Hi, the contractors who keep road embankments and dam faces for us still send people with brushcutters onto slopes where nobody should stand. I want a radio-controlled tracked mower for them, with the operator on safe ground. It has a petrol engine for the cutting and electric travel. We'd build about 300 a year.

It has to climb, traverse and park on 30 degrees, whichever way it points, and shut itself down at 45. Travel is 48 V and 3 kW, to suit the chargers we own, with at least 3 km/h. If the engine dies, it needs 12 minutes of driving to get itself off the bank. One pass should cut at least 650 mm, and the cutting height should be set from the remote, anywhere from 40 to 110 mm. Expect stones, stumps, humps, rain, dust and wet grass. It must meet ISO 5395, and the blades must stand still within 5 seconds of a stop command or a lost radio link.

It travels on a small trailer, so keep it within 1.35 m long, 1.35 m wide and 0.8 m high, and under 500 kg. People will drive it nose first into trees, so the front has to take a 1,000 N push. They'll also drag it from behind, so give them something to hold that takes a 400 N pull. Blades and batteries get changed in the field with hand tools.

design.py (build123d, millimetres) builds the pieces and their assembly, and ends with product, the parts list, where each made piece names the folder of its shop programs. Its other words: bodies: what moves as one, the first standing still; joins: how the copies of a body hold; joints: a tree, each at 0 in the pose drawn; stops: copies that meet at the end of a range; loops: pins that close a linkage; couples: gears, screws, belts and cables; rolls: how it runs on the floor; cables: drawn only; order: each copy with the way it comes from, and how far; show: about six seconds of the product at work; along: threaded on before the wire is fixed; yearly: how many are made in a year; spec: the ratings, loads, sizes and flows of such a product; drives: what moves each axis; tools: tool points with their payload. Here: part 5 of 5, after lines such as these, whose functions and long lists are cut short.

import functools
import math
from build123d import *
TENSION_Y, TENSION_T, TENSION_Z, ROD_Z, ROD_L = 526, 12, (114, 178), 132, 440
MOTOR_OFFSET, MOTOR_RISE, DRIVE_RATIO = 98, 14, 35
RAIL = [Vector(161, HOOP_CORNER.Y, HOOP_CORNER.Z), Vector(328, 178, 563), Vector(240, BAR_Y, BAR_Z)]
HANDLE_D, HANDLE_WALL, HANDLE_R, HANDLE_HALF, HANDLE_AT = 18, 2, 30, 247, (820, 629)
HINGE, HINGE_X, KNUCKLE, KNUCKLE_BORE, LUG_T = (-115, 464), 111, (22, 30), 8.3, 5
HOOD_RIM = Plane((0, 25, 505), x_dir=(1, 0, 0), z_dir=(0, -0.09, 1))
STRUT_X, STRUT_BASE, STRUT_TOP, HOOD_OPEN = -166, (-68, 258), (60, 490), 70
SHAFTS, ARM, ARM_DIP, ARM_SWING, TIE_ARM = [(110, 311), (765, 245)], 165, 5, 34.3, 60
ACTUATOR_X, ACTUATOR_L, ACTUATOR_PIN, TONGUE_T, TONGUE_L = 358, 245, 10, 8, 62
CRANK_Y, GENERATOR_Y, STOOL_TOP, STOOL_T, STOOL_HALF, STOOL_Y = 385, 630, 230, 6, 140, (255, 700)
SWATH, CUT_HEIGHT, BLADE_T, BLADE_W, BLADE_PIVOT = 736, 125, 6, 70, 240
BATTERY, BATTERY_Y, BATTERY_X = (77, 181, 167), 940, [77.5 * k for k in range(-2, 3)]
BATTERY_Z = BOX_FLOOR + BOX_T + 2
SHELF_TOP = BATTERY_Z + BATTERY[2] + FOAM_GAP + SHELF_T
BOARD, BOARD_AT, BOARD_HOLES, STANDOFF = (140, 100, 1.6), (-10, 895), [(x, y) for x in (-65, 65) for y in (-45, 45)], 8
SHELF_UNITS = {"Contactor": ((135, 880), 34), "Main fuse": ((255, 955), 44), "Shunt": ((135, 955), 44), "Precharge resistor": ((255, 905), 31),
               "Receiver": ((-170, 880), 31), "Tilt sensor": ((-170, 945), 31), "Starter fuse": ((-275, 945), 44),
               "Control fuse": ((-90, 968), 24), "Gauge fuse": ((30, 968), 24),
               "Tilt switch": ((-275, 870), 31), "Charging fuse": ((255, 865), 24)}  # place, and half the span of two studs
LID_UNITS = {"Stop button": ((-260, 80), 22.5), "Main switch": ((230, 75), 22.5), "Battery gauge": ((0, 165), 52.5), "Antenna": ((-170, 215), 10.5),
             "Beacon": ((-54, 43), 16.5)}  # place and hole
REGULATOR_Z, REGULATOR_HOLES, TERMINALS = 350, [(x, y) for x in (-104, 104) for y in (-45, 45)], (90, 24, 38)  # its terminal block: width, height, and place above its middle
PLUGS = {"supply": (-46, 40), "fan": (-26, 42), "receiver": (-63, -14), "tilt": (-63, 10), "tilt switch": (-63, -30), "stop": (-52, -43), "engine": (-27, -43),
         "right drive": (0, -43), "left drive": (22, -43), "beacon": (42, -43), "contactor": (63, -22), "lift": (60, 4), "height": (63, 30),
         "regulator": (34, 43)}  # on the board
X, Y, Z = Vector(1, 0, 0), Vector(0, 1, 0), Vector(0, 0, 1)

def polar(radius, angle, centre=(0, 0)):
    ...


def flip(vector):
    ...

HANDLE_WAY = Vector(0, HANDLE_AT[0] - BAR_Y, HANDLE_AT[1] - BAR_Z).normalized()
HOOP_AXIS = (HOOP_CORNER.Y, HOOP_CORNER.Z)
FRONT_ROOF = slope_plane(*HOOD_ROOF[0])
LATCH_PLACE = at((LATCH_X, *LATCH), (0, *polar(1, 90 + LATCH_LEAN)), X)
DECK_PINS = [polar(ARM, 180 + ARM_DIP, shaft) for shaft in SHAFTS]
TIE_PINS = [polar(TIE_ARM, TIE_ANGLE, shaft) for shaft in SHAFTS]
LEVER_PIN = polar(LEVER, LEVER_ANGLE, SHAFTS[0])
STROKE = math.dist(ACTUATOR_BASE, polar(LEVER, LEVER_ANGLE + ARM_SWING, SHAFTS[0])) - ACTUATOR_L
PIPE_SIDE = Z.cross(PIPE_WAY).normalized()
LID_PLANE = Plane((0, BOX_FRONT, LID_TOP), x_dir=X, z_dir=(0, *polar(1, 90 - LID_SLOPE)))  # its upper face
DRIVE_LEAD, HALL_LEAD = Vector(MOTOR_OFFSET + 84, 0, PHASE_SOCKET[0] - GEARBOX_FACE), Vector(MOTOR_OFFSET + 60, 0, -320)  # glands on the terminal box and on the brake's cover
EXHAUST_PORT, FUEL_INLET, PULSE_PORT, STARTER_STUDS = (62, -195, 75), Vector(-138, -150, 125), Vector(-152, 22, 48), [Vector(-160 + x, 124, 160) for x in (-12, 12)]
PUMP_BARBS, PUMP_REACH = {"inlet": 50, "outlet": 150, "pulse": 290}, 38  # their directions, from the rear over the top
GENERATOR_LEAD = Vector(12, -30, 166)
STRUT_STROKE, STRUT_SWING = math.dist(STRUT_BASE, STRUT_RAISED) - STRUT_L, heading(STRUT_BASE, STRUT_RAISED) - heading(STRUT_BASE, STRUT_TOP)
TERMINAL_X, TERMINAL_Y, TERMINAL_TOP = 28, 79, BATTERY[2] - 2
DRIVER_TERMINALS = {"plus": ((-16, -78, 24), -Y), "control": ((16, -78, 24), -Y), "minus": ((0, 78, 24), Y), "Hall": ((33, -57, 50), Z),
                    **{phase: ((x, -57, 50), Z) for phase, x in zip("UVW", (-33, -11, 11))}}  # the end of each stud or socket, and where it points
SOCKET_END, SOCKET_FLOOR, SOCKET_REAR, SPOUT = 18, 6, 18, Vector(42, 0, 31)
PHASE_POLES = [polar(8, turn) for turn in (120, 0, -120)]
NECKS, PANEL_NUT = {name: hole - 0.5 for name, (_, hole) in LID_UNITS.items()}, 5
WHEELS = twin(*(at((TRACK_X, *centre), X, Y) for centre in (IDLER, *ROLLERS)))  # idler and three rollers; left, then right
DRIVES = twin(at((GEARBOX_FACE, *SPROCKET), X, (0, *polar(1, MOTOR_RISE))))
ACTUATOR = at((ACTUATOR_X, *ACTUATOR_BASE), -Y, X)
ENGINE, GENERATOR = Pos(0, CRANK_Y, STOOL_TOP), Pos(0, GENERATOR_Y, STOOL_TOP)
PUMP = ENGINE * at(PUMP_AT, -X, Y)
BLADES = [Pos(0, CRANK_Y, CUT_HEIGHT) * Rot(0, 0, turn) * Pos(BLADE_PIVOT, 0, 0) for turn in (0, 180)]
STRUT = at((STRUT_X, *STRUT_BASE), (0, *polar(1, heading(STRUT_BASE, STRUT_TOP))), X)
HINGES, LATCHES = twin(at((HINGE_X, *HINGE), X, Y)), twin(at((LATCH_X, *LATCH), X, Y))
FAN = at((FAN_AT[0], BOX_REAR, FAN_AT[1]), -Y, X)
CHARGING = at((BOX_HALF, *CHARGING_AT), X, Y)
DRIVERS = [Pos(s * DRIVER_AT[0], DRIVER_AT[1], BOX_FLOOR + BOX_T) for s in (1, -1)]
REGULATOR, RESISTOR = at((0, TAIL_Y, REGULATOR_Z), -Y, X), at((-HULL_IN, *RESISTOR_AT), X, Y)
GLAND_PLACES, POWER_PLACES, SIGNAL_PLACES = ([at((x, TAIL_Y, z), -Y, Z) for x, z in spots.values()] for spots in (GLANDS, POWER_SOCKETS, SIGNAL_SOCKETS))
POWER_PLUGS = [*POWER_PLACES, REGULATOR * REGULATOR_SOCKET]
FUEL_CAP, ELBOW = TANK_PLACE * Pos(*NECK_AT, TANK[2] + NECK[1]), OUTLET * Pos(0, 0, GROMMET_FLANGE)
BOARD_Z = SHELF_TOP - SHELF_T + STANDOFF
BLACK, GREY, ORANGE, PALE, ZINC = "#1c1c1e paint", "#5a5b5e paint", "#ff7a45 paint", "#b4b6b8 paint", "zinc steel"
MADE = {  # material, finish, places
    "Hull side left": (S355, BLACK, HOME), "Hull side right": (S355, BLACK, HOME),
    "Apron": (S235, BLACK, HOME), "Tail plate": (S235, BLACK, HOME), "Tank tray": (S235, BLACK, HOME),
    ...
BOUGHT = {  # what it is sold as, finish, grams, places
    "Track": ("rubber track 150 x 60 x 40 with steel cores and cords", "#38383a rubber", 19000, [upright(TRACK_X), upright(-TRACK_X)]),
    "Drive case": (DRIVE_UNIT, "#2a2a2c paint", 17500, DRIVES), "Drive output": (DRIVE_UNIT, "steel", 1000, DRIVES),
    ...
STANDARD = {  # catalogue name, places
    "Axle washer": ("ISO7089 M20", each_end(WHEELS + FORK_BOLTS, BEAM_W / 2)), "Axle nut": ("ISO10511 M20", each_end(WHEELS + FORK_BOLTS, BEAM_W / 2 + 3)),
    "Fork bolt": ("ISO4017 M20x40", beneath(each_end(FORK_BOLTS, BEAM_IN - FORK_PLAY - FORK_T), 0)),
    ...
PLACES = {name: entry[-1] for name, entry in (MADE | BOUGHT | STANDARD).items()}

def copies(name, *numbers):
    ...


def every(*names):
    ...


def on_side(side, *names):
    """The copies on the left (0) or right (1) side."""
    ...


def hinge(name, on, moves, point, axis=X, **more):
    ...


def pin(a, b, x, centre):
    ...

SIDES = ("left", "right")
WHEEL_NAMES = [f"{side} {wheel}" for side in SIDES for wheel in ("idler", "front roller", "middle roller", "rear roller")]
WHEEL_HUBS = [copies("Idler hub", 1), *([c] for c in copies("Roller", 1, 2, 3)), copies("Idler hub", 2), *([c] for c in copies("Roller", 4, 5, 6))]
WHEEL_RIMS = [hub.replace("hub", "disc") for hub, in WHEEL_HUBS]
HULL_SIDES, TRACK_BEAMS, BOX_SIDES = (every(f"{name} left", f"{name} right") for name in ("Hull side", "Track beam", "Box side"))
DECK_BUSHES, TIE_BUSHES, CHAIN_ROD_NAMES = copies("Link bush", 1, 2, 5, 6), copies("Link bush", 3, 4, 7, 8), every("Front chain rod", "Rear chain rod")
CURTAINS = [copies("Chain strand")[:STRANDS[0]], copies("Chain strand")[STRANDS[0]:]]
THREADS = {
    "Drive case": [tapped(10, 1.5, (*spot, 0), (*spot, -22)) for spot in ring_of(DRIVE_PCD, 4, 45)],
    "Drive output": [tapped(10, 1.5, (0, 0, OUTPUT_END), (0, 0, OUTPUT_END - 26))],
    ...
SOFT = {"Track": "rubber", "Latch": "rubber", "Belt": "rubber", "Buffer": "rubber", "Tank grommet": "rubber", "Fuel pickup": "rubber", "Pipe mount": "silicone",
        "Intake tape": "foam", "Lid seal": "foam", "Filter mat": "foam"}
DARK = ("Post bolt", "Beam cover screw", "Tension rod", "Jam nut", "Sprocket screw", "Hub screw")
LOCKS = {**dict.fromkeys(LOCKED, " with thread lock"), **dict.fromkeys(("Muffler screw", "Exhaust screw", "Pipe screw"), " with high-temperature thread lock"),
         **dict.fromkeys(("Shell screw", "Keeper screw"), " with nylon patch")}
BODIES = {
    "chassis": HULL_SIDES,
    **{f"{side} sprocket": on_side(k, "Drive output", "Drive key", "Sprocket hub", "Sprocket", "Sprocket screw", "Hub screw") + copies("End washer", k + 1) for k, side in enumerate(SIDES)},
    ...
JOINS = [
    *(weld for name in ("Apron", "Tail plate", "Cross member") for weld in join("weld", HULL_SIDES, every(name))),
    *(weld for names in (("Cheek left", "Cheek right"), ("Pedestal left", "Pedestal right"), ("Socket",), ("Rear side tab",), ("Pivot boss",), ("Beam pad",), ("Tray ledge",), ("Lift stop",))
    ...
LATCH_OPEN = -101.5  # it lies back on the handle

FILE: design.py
JOINTS = [
    *(hinge(f"{side} track", "chassis", f"{side} sprocket", PLACES["Sprocket"][k].position) for k, side in enumerate(SIDES)),
    *(hinge(name, "chassis", name, place.position) for name, place in zip(WHEEL_NAMES, WHEELS)),
    hinge("actuator swing", "chassis", "actuator case", ACTUATOR.position, range=[-3, 3]),
    {"name": "lift", "type": "slide", "on": "actuator case", "moves": "actuator rod", "at": [ACTUATOR_X, *LEVER_PIN], "axis": list(-Y), "range": [0, math.floor(STROKE)]},
    *(hinge(name, "chassis", name, (0, *shaft), range=[0, ARM_SWING]) for name, shaft in zip(("front shaft", "rear shaft"), SHAFTS)),
    hinge("deck", "front shaft", "deck", (0, *DECK_PINS[0]), range=[-ARM_SWING, 0]),
    *(hinge(f"{side} tie rod", "front shaft", f"{side} tie rod", PLACES["Tie rod"][k].position, range=[-ARM_SWING, 0]) for k, side in enumerate(SIDES)),
    hinge("cutter", "deck", "rotor", (0, CRANK_Y, STOOL_TOP), Z),
    *(hinge(name, "rotor", name, place.position, Z, holds_by="load") for name, place in zip(("first blade", "second blade"), BLADES)),
    hinge("generator", "deck", "generator rotor", GENERATOR.position, Z),
    *(hinge(f"{side} latch", "chassis", f"{side} latch", LATCHES[k].position, range=[LATCH_OPEN, 0], holds_by=[f"Latch-{k + 1}", f"Keeper-{k + 1}"]) for k, side in enumerate(SIDES)),
    hinge("hood", "chassis", "hood", (0, *HINGE), range=[0, HOOD_OPEN], after={f"{side} latch": LATCH_OPEN for side in SIDES}, holds_by=every("Strut rod", "Strut barrel")),
    hinge("strut swing", "chassis", "strut rod", STRUT.position, range=[0, math.ceil(STRUT_SWING)]),
    {"name": "strut", "type": "slide", "on": "strut rod", "moves": "strut barrel", "at": list(STRUT.position), "axis": list(Plane(STRUT).z_dir), "range": [0, round(STRUT_STROKE, 1)]},
]
LOOPS = [pin("actuator rod", "front shaft", ACTUATOR_X, LEVER_PIN), pin("deck", "rear shaft", 0, DECK_PINS[1]), pin("strut barrel", "hood", STRUT_X, STRUT_TOP),
         *(pin(f"{side} tie rod", "rear shaft", PLACES["Tie rod"][k].position.X, TIE_PINS[1]) for k, side in enumerate(SIDES))]
COUPLES = [*({"follows": name, "drive": f"{SIDES[k // 4]} track", "between": [WHEEL_RIMS[k], f"Sprocket-{k // 4 + 1}"], "belt": f"Track-{k // 4 + 1}"} for k, name in enumerate(WHEEL_NAMES)),
           {"follows": "generator", "drive": "cutter", "between": every("Generator pulley", "Blade hub"), "belt": "Belt-1"}]

MOTOR_TORQUE, MOTOR_RPM, GEAR_EFFICIENCY, ENGINE_RPM = 4.8, 3000, 0.9, 2450
DRIVE_TORQUE = round(MOTOR_TORQUE * DRIVE_RATIO * GEAR_EFFICIENCY)
DRIVE_LIST = [*({"joint": f"{side} track", "by": on_side(k, "Drive case", "Drive output"), "rated": DRIVE_TORQUE, "peak": 2 * DRIVE_TORQUE, "speed": round(6 * MOTOR_RPM / DRIVE_RATIO), "brake": True}
                for k, side in enumerate(SIDES)),
              {"joint": "lift", "by": every("Actuator case", "Actuator rod"), "rated": 3000, "peak": 3600, "speed": 6, "brake": True},
              {"joint": "cutter", "by": every("Engine", "Crankshaft"), "rated": 35, "peak": 38, "speed": 6 * ENGINE_RPM, "brake": False}]


# ---------------------------------------------------------------- wiring

def cable(d, *spots, finish="black rubber", on="chassis"):
    """A spot is a point, or (point, direction[, body]); at both ends the direction points away from the terminal."""
    spots = [spot if isinstance(spot[0], (tuple, Vector)) else (spot, None) for spot in spots]
    points = [Vector(spot[0]) for spot in spots]
    ways = [Vector(way) if way is not None else (points[k] - points[k - 1]).normalized() + (points[k + 1] - points[k]).normalized() for k, (_, way, *_) in enumerate(spots)]
    ways[-1] = -ways[-1]
    return {"d": d, "finish": finish, "through": [[(*spot[2:], on)[0], [round(v, 1) for v in point], [round(v, 3) for v in way.normalized()]] for spot, point, way in zip(spots, points, ways)]}


def end_on(place, point, way, *body):
    """A point and a direction that are given in a piece's own frame."""
    start, ahead = ((place * Pos(Vector(point) + Vector(way) * step)).position for step in (0, 1))
    return start, ahead - start, *body


def pole(battery, sign, way):
    """A battery's terminal: its top if the lead rises, or else its side."""
    top = Vector(BATTERY_X[battery] + sign * TERMINAL_X, BATTERY_Y + TERMINAL_Y, BATTERY_Z + TERMINAL_TOP)
    return top if way[2] else top - Z * 5 + Vector(way) * 6, way


def stud(unit, sign, height, way):
    return Vector(*SHELF_UNITS[unit][0], SHELF_TOP + height) + X * 15 * sign + Vector(way[:2]).normalized() * 4, way


def on_unit(unit, point, way):
    return end_on(PLACES[unit][0], point, way)


def in_lid(unit, depth, way):
    return on_unit(unit, Vector(way).normalized() * NECKS[unit] / 2 - Z * depth, way)


def plug(name, shift=0):
    return Vector(*BOARD_AT, BOARD_Z + BOARD[2]) + Vector(PLUGS[name]) + X * shift, Z


def driver(side, terminal, lug_way=None):
    """The end of a terminal, or the side of its stud."""
    point, way = DRIVER_TERMINALS[terminal]
    return end_on(DRIVERS[side], *((point, way) if lug_way is None else (Vector(point) - way * 4 + lug_way * 5, lug_way)))


def regulator(x):
    return end_on(REGULATOR, (x, TERMINALS[2] + TERMINALS[1] / 2, -10), Y)


def socket(place, x=0, y=0):
    return end_on(place, (x, y, -SOCKET_REAR), -Z)


def gland(k):
    return [end_on(GLAND_PLACES[k], (0, 0, z), Z) for z in (-10, 28)]


def barb(name):
    way = Vector(*polar(1, -PUMP_BARBS[name]))
    return end_on(PUMP, way * PUMP_REACH + Z * 15, way, "deck")


def phase_lead(terminal_box, plug_place):
    """3 x 10 mm2, in one arc from a terminal box into its plug."""
    (start, out, *_), (end, back) = terminal_box, end_on(plug_place, SPOUT, X)
    crown = (start + end) / 2 + (out + back).normalized() * (end - start).length / 2 * math.tan(math.radians(180 - out.get_angle(back)) / 4)
    return cable(15, terminal_box, (crown, end - start), (end, back))


RED, SIGNAL = "red rubber", "grey plastic"
ENGINE_SOCKET, LIFT_SOCKET, *HALL_PLACES = SIGNAL_PLACES

# 48 V: four 12 V 20 Ah batteries in series > 125 A main fuse > main switch > contactor > two 80 A drivers, and back through the shunt, all on 16 mm2.
#   68 ohm across the contactor charge the drivers' capacitors before it closes. The gauge hangs behind the main switch, on a 2 A fuse.
#   The charging socket hangs between main fuse and main switch, on a 10 A fuse, and returns through the shunt.
#   Each driver feeds its motor's phases (3 x 10 mm2, 37 A rated and 74 A peak) through an 80 A socket; its brake (0.5 A) and Hall sensors have a cable (7 x 0.34 mm2) and a socket of their own.
# 56 V, 3 kW: the generator (3 x 10 mm2, 44 A) > plug > regulator > between switch and contactor, on 16 mm2. The regulator reads the shunt and holds the charge to 6 A.
#   Above 57.6 V its chopper passes what the drives return downhill to the brake resistor (2 x 6 mm2).
# 12 V: the starter battery > 125 A fuse > starter and charging coil, on 16 mm2; and > 15 A fuse > the main switch's second pole > the board, with its 7 A fuse.
#   The board switches the lift actuator (two relays; its potentiometer reads the height), the beacon, the fan, and the engine's start and ignition relays.
# 5 V, 0.5 A, from the board: receiver, tilt sensor, the throttle servo's signal, and the drivers' speed and direction inputs.
# The stop button, and a second tilt switch in series with it, open the 12 V feed (2 A fuse) of the contactor's coil, the drivers' enable inputs, the lift's relays, the ignition and the regulator's run input:
#   the brakes close, the deck stands, and the regulator switches the generator onto the brake resistor, which stops engine and blades in about 4 s.
#   The controller does the same when the tilt sensor opens or the radio falls silent. When the engine stops, it halves the travel speed.
# The lid's leads have loops, so that it tips up with its switches wired. A lead with several cores is drawn as one cable
CABLES = [
    *(cable(8, pole(k, 1, (1, 0, 0)), pole(k + 1, -1, (-1, 0, 0)), finish=RED) for k in (1, 2, 3)),
    cable(8, pole(4, 1, (1, 0, 0)), (235, 1016, 399), (266, 992, 419), stud("Main fuse", 1, 22, (0, 1, 0.1)), finish=RED),
    cable(8, stud("Main fuse", -1, 22, (0, -1, 0.2)), (254, 925, 429), (310, 899, 454), (302, 871, 475), in_lid("Main switch", 20, (1, 0, 0)), finish=RED),
    cable(8, in_lid("Main switch", 35, (-1, 0, 0)), (177, 850, 476), (113, 835, 492), (79, 856, 490), (86, 887, 472), (126, 900, 463), stud("Contactor", 1, 59, (-0.5, 1, 0.4)), finish=RED),
    cable(8, stud("Contactor", -1, 58, (0.2, -1, 0)), (130, 836, 444), (142, 822, 400), (166, 823, 325), (201, 849, 262), driver(0, "plus", -X), finish=RED),
    cable(8, stud("Contactor", -1, 58, (-0.6, -1, 0)), (76, 847, 422), (61, 826, 395), (8, 820, 316), (-149, 828, 274), (-252, 830, 252), driver(1, "plus"), finish=RED),
    cable(8, pole(1, -1, (0.6, -0.1, 1)), (-60, 1006, 406), (60, 1004, 406), (106, 987, 422), stud("Shunt", -1, 22, (-0.2, 1, 0.1))),
    cable(8, stud("Shunt", 1, 22, (0.5, 1, 0.1)), (178, 996, 422), (210, 1035, 390), (222, 1036, 290), driver(0, "minus", -X)),
    cable(8, stud("Shunt", 1, 22, (-0.1, 1, 0.1)), (141, 999, 420), (89, 1038, 374), (-120, 1039, 290), (-220, 1037, 250), driver(1, "minus", X)),
    cable(8, regulator(36), (51, 835, 440), (113, 834, 474), (152, 848, 464), stud("Contactor", 1, 58, (0.6, -1, 0.2)), finish=RED),
    cable(8, regulator(20), (32, 843, 440), (80, 900, 436), (125, 922, 425), stud("Shunt", 1, 22, (-0.3, -1, 0.1))),
    cable(3, regulator(0), (10, 845, 455), (70, 921, 447), stud("Shunt", -1, 22, (-1, -0.6, 0.1)), finish=SIGNAL),
    cable(3, regulator(-20), (-15, 845, 440), (15, 915, 440), plug("regulator"), finish=SIGNAL),
    cable(3, on_unit("Precharge resistor", (-22, 0, 16), Z), (200, 895, 440), stud("Contactor", 1, 56, (1, 0.3, 0)), finish=RED),
    cable(3, on_unit("Precharge resistor", (22, 0, 16), Z), (240, 915, 435), (150, 916, 440), (112, 906, 451), stud("Contactor", -1, 56, (-0.5, 1, 0)), finish=RED),
    *(cable(6, driver(side, phase), socket(POWER_PLACES[side], *core), finish=RED) for side in (0, 1) for phase, core in zip("UVW", PHASE_POLES)),
    cable(5, driver(0, "Hall"), (288, 882, 330), (228, 858, 340), socket(HALL_PLACES[0]), finish=SIGNAL),
    cable(5, driver(1, "Hall"), (-230, 878, 320), socket(HALL_PLACES[1]), finish=SIGNAL),
    *(phase_lead(end_on(DRIVES[side], DRIVE_LEAD, X), POWER_PLUGS[side]) for side in (0, 1)),
    *(cable(6, end_on(DRIVES[side], HALL_LEAD, X), end_on(HALL_PLACES[side], Z * SPOUT.X, Z), finish=SIGNAL) for side in (0, 1)),
    phase_lead(end_on(GENERATOR, GENERATOR_LEAD, X, "deck"), POWER_PLUGS[2]),  # a half turn, which swings with the deck and keeps its radius
    cable(11, end_on(RESISTOR, (110, 40, 20), Y), (-395, 470, 448), (-350, 600, 467), (-320, 730, 440), (-200, 770, 400), end_on(REGULATOR, (-93, 20, 12), -X)),
    cable(8, pole(0, 1, (-0.7, -0.4, 1)), (-191, 1011, 408), (-229, 979, 422), stud("Starter fuse", 1, 22, (0.6, 1, 0.1)), finish=RED),
    cable(8, stud("Starter fuse", -1, 22, (0, -1, 0)), (-283, 890, 427), *gland(0), (-207, 735, 439), (-103, 692, 444), (-65, 605, 436), end_on(ENGINE, STARTER_STUDS[0], Y, "deck"), finish=RED),
    cable(8, pole(0, -1, (-1, 0, 0)), (-225, 1008, 401), (-236, 975, 435), (-227, 901, 430), *gland(1), (-182, 737, 428), (-89, 696, 423), (-79, 616, 412), end_on(ENGINE, STARTER_STUDS[1], Y, "deck")),
    cable(4, pole(0, 1, (0.3, -0.5, 1)), (-105, 995, 419), on_unit("Control fuse", (0, 0, 16), (-0.3, 1, 0.6)), finish=RED),
    cable(4, on_unit("Control fuse", (0, -9, 11), -Y), (-86, 936, 419), (-20, 917, 445), (110, 918, 462), (190, 935, 450), (232, 925, 448), in_lid("Main switch", 30, (0, 1, 0)), finish=RED),
    cable(4, in_lid("Main switch", 14, (0, 1, 0)), (210, 922, 460), (150, 912, 468), (20, 872, 482), (-70, 880, 470), (-72, 922, 440), plug("supply"), finish=RED),
    cable(4, pole(0, -1, (0.3, -0.6, 1)), (-160, 991, 420), (-85, 945, 432), plug("supply", -5)),
    cable(3, stud("Contactor", 1, 55, (0.2, 1, 0)), (128, 922, 449), (72, 934, 428), (38, 942, 414), on_unit("Gauge fuse", (0, -9, 11), -Y), finish=RED),
    cable(3, on_unit("Gauge fuse", (0, 0, 16), (1, 0.3, 1)), (61, 969, 424), (53, 951, 435), in_lid("Battery gauge", 16, (1, 0, 0)), finish=RED),
    cable(3, pole(1, -1, (0.1, -0.7, 1)), (-85, 992, 420), (-50, 960, 432), in_lid("Battery gauge", 16, (-1, 0, 0))),
    cable(4, plug("stop"), (-80, 856, 430), (-130, 900, 440), (-180, 895, 452), (-215, 868, 462), in_lid("Stop button", 34, (1, 0, 0)), finish=SIGNAL),
    cable(4, plug("contactor"), (72, 874, 426), on_unit("Contactor", (-26, 0, 25), -X), finish=SIGNAL),
    *(cable(2, (plug("receiver")[0] + Y * shift, Z), (-88, 881 + shift, 420), on_unit("Receiver", (23, shift, 10), X), finish=colour) for shift, colour in ((-2.5, RED), (0, "black rubber"), (2.5, SIGNAL))),
    cable(3, plug("tilt"), (-98, 918, 424), on_unit("Tilt sensor", (23, 0, 12), X), finish=SIGNAL),
    cable(3, in_lid("Stop button", 34, (-1, 0, 0)), (-306, 900, 454), (-322, 908, 432), on_unit("Tilt switch", (-23, 0, 16), -X), finish=SIGNAL),
    cable(3, plug("tilt switch"), (-95, 857, 414), (-150, 847, 411), (-215, 853, 411), on_unit("Tilt switch", (23, 0, 16), X), finish=SIGNAL),
    cable(4, stud("Main fuse", -1, 20, (-1, 0, 0.1)), (207, 940, 420), (204, 893, 420), on_unit("Charging fuse", (-16, 0, 14), -X), finish=RED),
    cable(4, on_unit("Charging fuse", (0, -9, 11), -Y), ((284, 822, 400), -Z), ((290, 822, 365), -Z), (302, 850, 330), (313, 900, 338), socket(CHARGING, -4), finish=RED),
    cable(4, socket(CHARGING, 4), (316, 1005, 320), (306, 1032, 275), driver(0, "minus", X)),
    cable(2, on_unit("Receiver", (-15, 17, 10), Y), (-204, 925, 412), (-200, 985, 422), in_lid("Antenna", 9, (-1, 0, 0))),
    cable(3, plug("fan"), (-56, 955, 426), (-119, 985, 421), (-203, 1022, 404), end_on(FAN, (40, 25, 12), X), finish=SIGNAL),
    cable(4, plug("left drive"), (35, 840, 424), (75, 822, 395), (160, 838, 310), (285, 845, 262), driver(0, "control"), finish=SIGNAL),
    cable(4, plug("right drive"), (-28, 840, 424), (-60, 822, 395), (-150, 838, 310), (-232, 845, 268), driver(1, "control"), finish=SIGNAL),
    cable(4, plug("beacon"), (30, 850, 445), (38, 845, 478), (10, 843, 497), in_lid("Beacon", 10, (1, 0, 0)), finish=SIGNAL),
    cable(7, plug("engine"), (-65, 863, 445), socket(ENGINE_SOCKET), finish=SIGNAL),
    cable(7, end_on(ENGINE_SOCKET, Z * SPOUT.X, Z), (-75, 720, 443), (-56, 658, 454), (-49, 627, 425), end_on(ENGINE, (-50, 150, 170), Y, "deck"), finish=SIGNAL),
    cable(6, plug("lift"), (66, 880, 460), socket(LIFT_SOCKET, 0, 3), finish=SIGNAL),
    cable(4, plug("height"), (76, 895, 460), socket(LIFT_SOCKET, 0, -3), finish=SIGNAL),
    cable(8, end_on(LIFT_SOCKET, Z * SPOUT.X, Z), (98, 715, 462), (104, 590, 452), (190, 545, 478), (315, 450, 482), end_on(ACTUATOR, (0, 45, 22), -Z, "actuator case"), finish=SIGNAL),
    cable(9, end_on(ELBOW, (-22, 0, 9), -X), (-150, 552, 520), (-226, 485, 440), (-195, 430, 392), barb("inlet")),
    cable(9, barb("outlet"), (-179, 287, 367), (-175, 254, 363), end_on(ENGINE, FUEL_INLET, -X), on="deck"),
    cable(9, barb("pulse"), (-181, 376, 225), (-231, 389, 244), (-221, 407, 281), end_on(ENGINE, PULSE_PORT, -X), on="deck"),
]


# ---------------------------------------------------------------- order of assembly

def put(pieces, way, travel=100):
    return [{"put": list(pieces), "from": [round(v, 4) for v in Vector(way).normalized()], "travel": travel}]


def put_by(pieces, *moves):
    return [{"put": list(pieces), "path": [[round(v, 2) for v in move] for move in moves]}]


def each(pieces, way, travel=100):
    return [step for piece in pieces for step in put([piece], way, travel)]


def axis_of(copy):
    name, number = copy.rsplit("-", 1)
    return Plane(PLACES[name][int(number) - 1])


def fit(pieces, travel, sense=1, way="z_dir"):
    """Each copy along its own axis; those that point the same way go in together."""
    ways = {}
    for piece in pieces:
        ways.setdefault(tuple(round(v, 4) + 0 for v in getattr(axis_of(piece), way) * sense), []).append(piece)
    return [step for direction, together in ways.items() for step in put(together, direction, travel)]


def fasten(travel, *names):
    return [step for name in names for step in fit(copies(name), travel)]


def clip_on(pieces):
    return fit(pieces, 30, -1, "x_dir")


def group(name, first, *steps):
    return [{"group": name, "steps": [{"put": list(first)}, *(step for some in steps for step in some)]}]


def outward(pieces, travel=100):
    """From the left and from the right."""
    return put(pieces[:len(pieces) // 2], X, travel) + put(pieces[len(pieces) // 2:], -X, travel)


def wheel_steps(k):
    hub, out = WHEEL_HUBS[k], axis_of(f"Axle-{k + 1}").z_dir
    rings = [copies("Bearing inner ring", n) + copies("Bearing outer ring", n) for n in (2 * k + 1, 2 * k + 2)]
    kind, n = ("Roller spacer", k - k // 4) if k % 4 else ("Idler spacer", k // 4 + 1)
    return [*group(WHEEL_NAMES[k], hub, [] if k % 4 else put([WHEEL_RIMS[k]], out), put(rings[1], -out), put(copies("Bearing spacer", k + 1), out), put(rings[0], out), fit(copies(kind, 2 * n - 1, 2 * n), 30)),
            *put([f"@{WHEEL_NAMES[k]}"], -Z, 200)]


def tension_steps(k):
    return [*group(f"{SIDES[k]} fork", copies("Fork back", k + 1), put(on_side(k, "Fork cheek"), -Y), put(on_side(k, "Tension rod"), Y, 20),
                   each(on_side(k, "Jam nut") + on_side(k, "Tension nut")[::-1], Y, ROD_L)), *put([f"@{SIDES[k]} fork"], -Y, 600)]


def shoulder_steps(k):
    side, out = SIDES[k], (X, -X)[k]
    return [*group(f"{side} shoulder", every(f"Shoulder top {side}"), put(every(f"Shoulder side {side}"), out - Z), put(copies("Side mesh", k + 1), -out - Z, 300),
                   put(every(f"Shoulder mesh {side}"), -out - Z, 300), fit(on_side(k, "Mesh screw"), 30), fit(on_side(k, "Mesh nut"), 30),
                   fit(every(f"Pod {side}"), 40), fit(on_side(k, "Pod screw"), 30), fit(on_side(k, "Pod nut"), 15)),
            *put([f"@{side} shoulder"], out + Z * 0.25, 300)]


HULL_STEPS = [
    {"put": HULL_SIDES[:1]}, *put(every("Tail plate", "Cross member"), -X, 900), *put(HULL_SIDES[1:], -X), *put(every("Apron"), Z), *put(every("Cheek left", "Cheek right"), Z - Y),
    *put(copies("Chain lug", 1, 2, 3, 4), -Z), *put(copies("Chain lug", 5, 6, 7, 8), Y), *put(every("Front side tab", "Rear side tab", "Strut foot"), Z),
    *put(every("Actuator gusset"), -X), *put(every("Actuator tongue"), -X), *outward(every("Tray ledge")[::-1]), *outward(every("Lift stop")[::-1]),
    *outward(every("Socket")), *outward(every("Pivot boss")), *outward(every("Beam pad")),
    *outward(TRACK_BEAMS, 200), *put(every("Tension plate"), -Z, 150), *outward(every("Pedestal left", "Pedestal right"), 200),
    *fasten(40, "Gland", "Signal socket", "Gland nut", "Power socket", "Socket nut", "Regulator", "Regulator screw", "Brake resistor", "Resistor screw"),
    *put(every("Rear chain rod"), -X, 1100), {"put": CURTAINS[1], "in_place": "threaded"}, *fit(copies("Chain nut", 3, 4), 20)]
TRACK_STEPS = [
    *tension_steps(0), *tension_steps(1), *fit(on_side(0, "Fork bolt")[:1] + on_side(1, "Fork bolt")[1:], 42), *fit(on_side(0, "Fork bolt")[1:] + on_side(1, "Fork bolt")[:1], 41),
    *(step for k in range(len(WHEELS)) for step in wheel_steps(k)), *put(every("Beam post"), -Z, 100),
    *fasten(200, "Axle"), *fasten(40, "Axle washer", "Axle nut", "Post bolt"), *fit(copies("Grease nipple")[:len(WHEELS)], 20),
    *put(every("Beam cover left", "Beam cover right"), Z, 20), *fasten(20, "Beam cover screw"),
    *(step for k, out in enumerate((X, -X)) for step in put_by(on_side(k, "Drive case", "Drive output"), out * -140, Z * 400)),
    *fasten(40, "Drive screw"), *fit(every("Drive key"), 30, 1, "x_dir"), *fasten(60, "Sprocket hub", "Sprocket", "Sprocket screw"), *fit(copies("End washer", 1, 2), 30), *fasten(40, "Hub screw"),
    {"put": every("Track"), "in_place": "wound"}]  # each is levered on with its idler drawn back, and then tensioned
DECK_STEPS = [
    *group("generator", every("Generator", "Generator shaft"), fit(every("Generator key"), 30, 1, "x_dir"), put(every("Generator pulley"), -Z, 50), fasten(30, "Pulley washer", "Pulley screw")),
    *group("engine", every("Engine", "Crankshaft"), fit(every("Crankshaft key"), 30, 1, "x_dir")),
    *group("cutter", every("Blade carrier"), put(every("Blade"), -Z, 30), put(every("Blade bush"), -Z, 30), fasten(50, "Blade screw", "Blade washer", "Blade nut")),
    *group("tail pipe", every("Tail pipe"), put(every("Pipe flange"), -X, 30), put(every("Pipe tab"), PIPE_SIDE, 30)),
    *group("front shaft", copies("Cross shaft", 1), each(every("Lift lever"), X), outward(copies("Crank", 1, 2)), fit(copies("Lift bush", 1, 2), 30)),
    *group("rear shaft", copies("Cross shaft", 2), outward(copies("Crank", 3, 4)), fit(copies("Lift bush", 3, 4), 30)),
    *(step for k, side in enumerate(SIDES) for step in group(f"{side} tie rod", copies("Tie rod", k + 1), fit(TIE_BUSHES[2 * k:2 * k + 2], 30))),
    *group("deck", every("Deck top"), outward(every("Deck side")), put(every("Baffle"), -Z), put(every("Engine stool"), Z), put(every("Draw lug"), Z), fit(DECK_BUSHES, 30),
           put(["@engine", "@generator"], Z, 200), fasten(120, "Engine washer", "Engine screw"), put_by(every("Eye bolt"), Y * -30, Z * 200), fasten(120, "Generator bolt"), fasten(40, "Generator washer", "Generator nut", "Draw nut"),
           put(every("Blade hub"), -Z, 150), [{"put": every("Belt"), "in_place": "wound"}], put(every("Belt cover"), -Z, 100), fasten(30, "Belt cover screw"),
           put(["@cutter"], -Z, 60), fasten(60, "Carrier screw"), fit(copies("End washer", 3), 40), fasten(80, "Cutter bolt"),
           put_by(every("Muffler"), X * 5, Z * 400), fasten(25, "Exhaust screw"), put(every("Heat shield"), Z - Y, 200), fasten(25, "Muffler screw", "Muffler nut", "Pipe mount"),
           put(["@tail pipe"], Z, 200), fasten(25, "Pipe screw", "Mount screw", "Fuel pump", "Pump screw"),
           put_by(["@front shaft"], Y * -20, Z * 400), put(["@rear shaft"], Z, 400), outward([f"@{side} tie rod" for side in SIDES]), fasten(24, "Link pin")),
    *put(["@deck"], -Z, 600), *fasten(50, "Pivot pin", "Pivot circlip"), *fit(copies("Grease nipple")[len(WHEELS):], 20),
    *put(every("Actuator case", "Actuator rod"), Z, 200), *put_by(every("Actuator pin"), X * -50, Z * 300), *clip_on(every("Actuator clip")),
    *put_by(copies("Power plug", 1, 2), Y * -34, Z * 400), *put_by(copies("Power plug", 3), Z * 20, Y * -90, Z * 300), *put_by(copies("Signal plug", 1, 2), Y * -100, Z * 300),
    *put_by(copies("Signal plug", 3, 4), Y * -30, Z * 170, Y * -70, Z * 300),
    *group("tray", every("Tank tray"), fasten(20, "Strap nut")), *put(["@tray"], Z, 200), *fasten(30, "Tray washer", "Tray screw"),
    *put(every("Fuel tank"), Z, 200), *group("strap", every("Tank strap"), put(copies("Foam pad", 2), -Z, 200)), *put(["@strap"], Z, 200), *fasten(30, "Strap screw", "Tank grommet", "Fuel elbow"),
    {"put": every("Fuel pickup"), "in_place": "threaded"}, *fasten(30, "Fuel cap")]
GUARD_STEPS = [
    *group("guard", every("Hoop"), put(every("Hoop stub"), -Z), put(every("Foot plate"), -Z), put(every("Rail left", "Rail right"), RAIL[1] - flip(RAIL[0]) - X * (RAIL[1].X + RAIL[0].X)),
           put(every("Rear bar"), Y), outward(every("Bar cap")), put(every("Bar foot"), -Z), put(every("Handle"), HANDLE_WAY),
           fit(every("Tab"), 40, 1, "x_dir"), fit(every("Hinge lug", "Latch lug"), 40, 1, "x_dir")),
    *put_by(["@guard"], (0, -25, 2), Z * 500), *fasten(40, "Buffer"), *fasten(40, "Foot screw", "Bar washer", "Bar screw"),
    *put(every("Front chain rod"), -X, 1100), {"put": CURTAINS[0], "in_place": "threaded"}, *put_by(copies("Chain nut", 1), X * 10, Z * -150), *put_by(copies("Chain nut", 2), X * -10, Z * -150)]

BOX_STEPS = [
    *(step for k, side in enumerate(SIDES) for step in group(f"{side} wall", [BOX_SIDES[k]], fit(on_side(k, "Lid nut"), 40), put_by(on_side(k, "Back nut")[:2], Y * -10, X * (80 * k - 40)))),
    *group("box", every("Box floor"), put_by(copies("Back nut", 3, 6), Y * -10, Z * -40), outward([f"@{side} wall" for side in SIDES]), put(every("Battery tray"), Z, 350)),
    *put(["@box"], Y, 300), *fasten(30, "Box screw", "Box nut"), *fasten(40, "Charging socket", "Charging nut", "Charging plug"), *put(every("Lid seal"), Y + Z, 20), *put(every("Motor driver"), Z, 350), *fasten(30, "Driver screw", "Driver nut"),
    *each(every("Starter battery", "Traction battery"), Z, 350),
    *group("shelf", every("Shelf"), put(every("Standoff", "Unit stud"), -Z, 20), fasten(20, "Shelf nut"), put(copies("Foam pad", 1), -Z, 20), put(every("Controller board", *SHELF_UNITS), Z), fasten(20, "Board screw", "Unit nut")),
    *put(["@shelf"], Z, 200), *fasten(30, "Shelf washer", "Shelf screw"),
    *group("back", every("Box back"), put(every("Battery stop"), -Y), put(every("Fan"), -Y), fasten(50, "Filter mat", "Louvre", "Fan screw", "Fan nut", "Louvre screw", "Louvre nut")),
    *put(["@back"], Y), *fasten(30, "Back screw"),
    *group("lid", every("Box lid"), fit(every(*LID_UNITS), 60), fasten(60, *(f"{name} nut" for name in LID_UNITS))), *put(["@lid"], LID_PLANE.z_dir, 150), *fasten(30, "Lid screw")]
COVER_STEPS = [
    *shoulder_steps(0), *shoulder_steps(1), *fasten(20, "Cover washer", "Cover screw"),
    *group("hood", every("Surround"), put(every("Hood frame", "Hood tab", "Recess wall"), -Z), put(every("Strut lug"), -Z), put(every("Hinge leaf"), FRONT_ROOF.z_dir), put(every("Hinge knuckle"), -Y),
           put(every("Hood mesh"), -Z, 200), put(every("Hood shell"), -HOOD_RIM.z_dir, 300), each(every("Intake tape", "Intake panel"), -Z, 200),
           fit(every("Keeper backing"), 20, -1), fasten(20, "Shell washer", "Shell screw", "Keeper", "Keeper screw"),
           put(every("Strut rod", "Strut barrel"), X, 40), fit(copies("Strut pin", 2), 30), clip_on(copies("Strut clip", 2))),
    *put_by(["@hood"], (0, 3.4, 2.6), (0, 3.4, 9), Z * 450), *fasten(70, "Hinge screw"), *fasten(14, "Hinge nut"), *fit(copies("Strut pin", 1), 30), *clip_on(copies("Strut clip", 1)),
    *put_by(every("Latch"), Plane(LATCH_PLACE).y_dir * 18, Z * 100), *fasten(40, "Latch screw"), *fasten(20, "Latch nut"), *put(every("Grille"), -Y, 60), *fasten(20, "Grille washer", "Grille screw")]


product = {
    "name": "Tracked slope mowing robot",
    "yearly": 300,
    "pieces": {**{name: {"folder": name.lower().replace(" ", "_"), "material": material, "finish": finish} for name, (material, finish, _) in MADE.items()},
               **{name: {"bought": sold_as, "finish": finish, "grams": grams, **({"threads": THREADS[name]} if name in THREADS else {}), **({"material": SOFT[name]} if name in SOFT else {})}
                  for name, (sold_as, finish, grams, _) in BOUGHT.items()},
               **{name: {"bought": sold_as + LOCKS.get(name, ""), "finish": "blackened steel" if name in DARK else ZINC}
                  for name, (sold_as, _) in STANDARD.items()}},
    "bodies": BODIES,
    "joins": JOINS,
    "joints": JOINTS,
    "loops": LOOPS,
    "couples": COUPLES,
    "stops": [{"joint": "hood", "at": 0, "between": ["Surround-1", "Buffer-1"]},
              *({"joint": f"{side} latch", "at": end, "between": [f"Latch-{k + 1}", other]} for k, side in enumerate(SIDES) for end, other in ((0, f"Keeper-{k + 1}"), (LATCH_OPEN, "Handle-1")))],
    "drives": DRIVE_LIST,
    "tools": [{"on": "Blade carrier-1", "at": [0, CRANK_Y, CUT_HEIGHT], "payload_kg": 0}],
    "cables": CABLES,
    "rolls": {"along": list(-Y), "wheels": []},
    "order": HULL_STEPS + TRACK_STEPS + DECK_STEPS + GUARD_STEPS + BOX_STEPS + COVER_STEPS,
    "show": [{"move": {"cutter": 720, "lift": 45}, "seconds": 1.5},
             {"move": {"cutter": 2160, "left track": 360, "right track": 360, "roll": 660}, "seconds": 2, "steady": True},
             {"move": {"cutter": 2880, "left track": 540, "right track": 180}, "seconds": 1.5, "steady": True},
             {"move": {"cutter": 3240, "lift": 0}, "seconds": 1}],
    "spec": {"size": [1210, 1200, 690], "grams": 400000, "volts": 48, "watts": 3000, "run_hours": 0.2,  # on the batteries alone
             "loads": [{"on": "Handle-1", "newtons": 400, "way": list(Y), "at": [0, *HANDLE_AT]}, {"on": "Hoop-1", "newtons": 1000, "way": list(Y), "at": [0, *HOOP_AXIS]},
                       *({"joint": f"{side} track", "newton_metres": DRIVE_TORQUE} for side in SIDES)],
             "flows": [{"of": "petrol", "bar": 0.05, "in": list(FUEL_CAP.position - Z * 14), "out": list((ELBOW * Pos(-20, 0, 9)).position), "bore": 3}]},
}
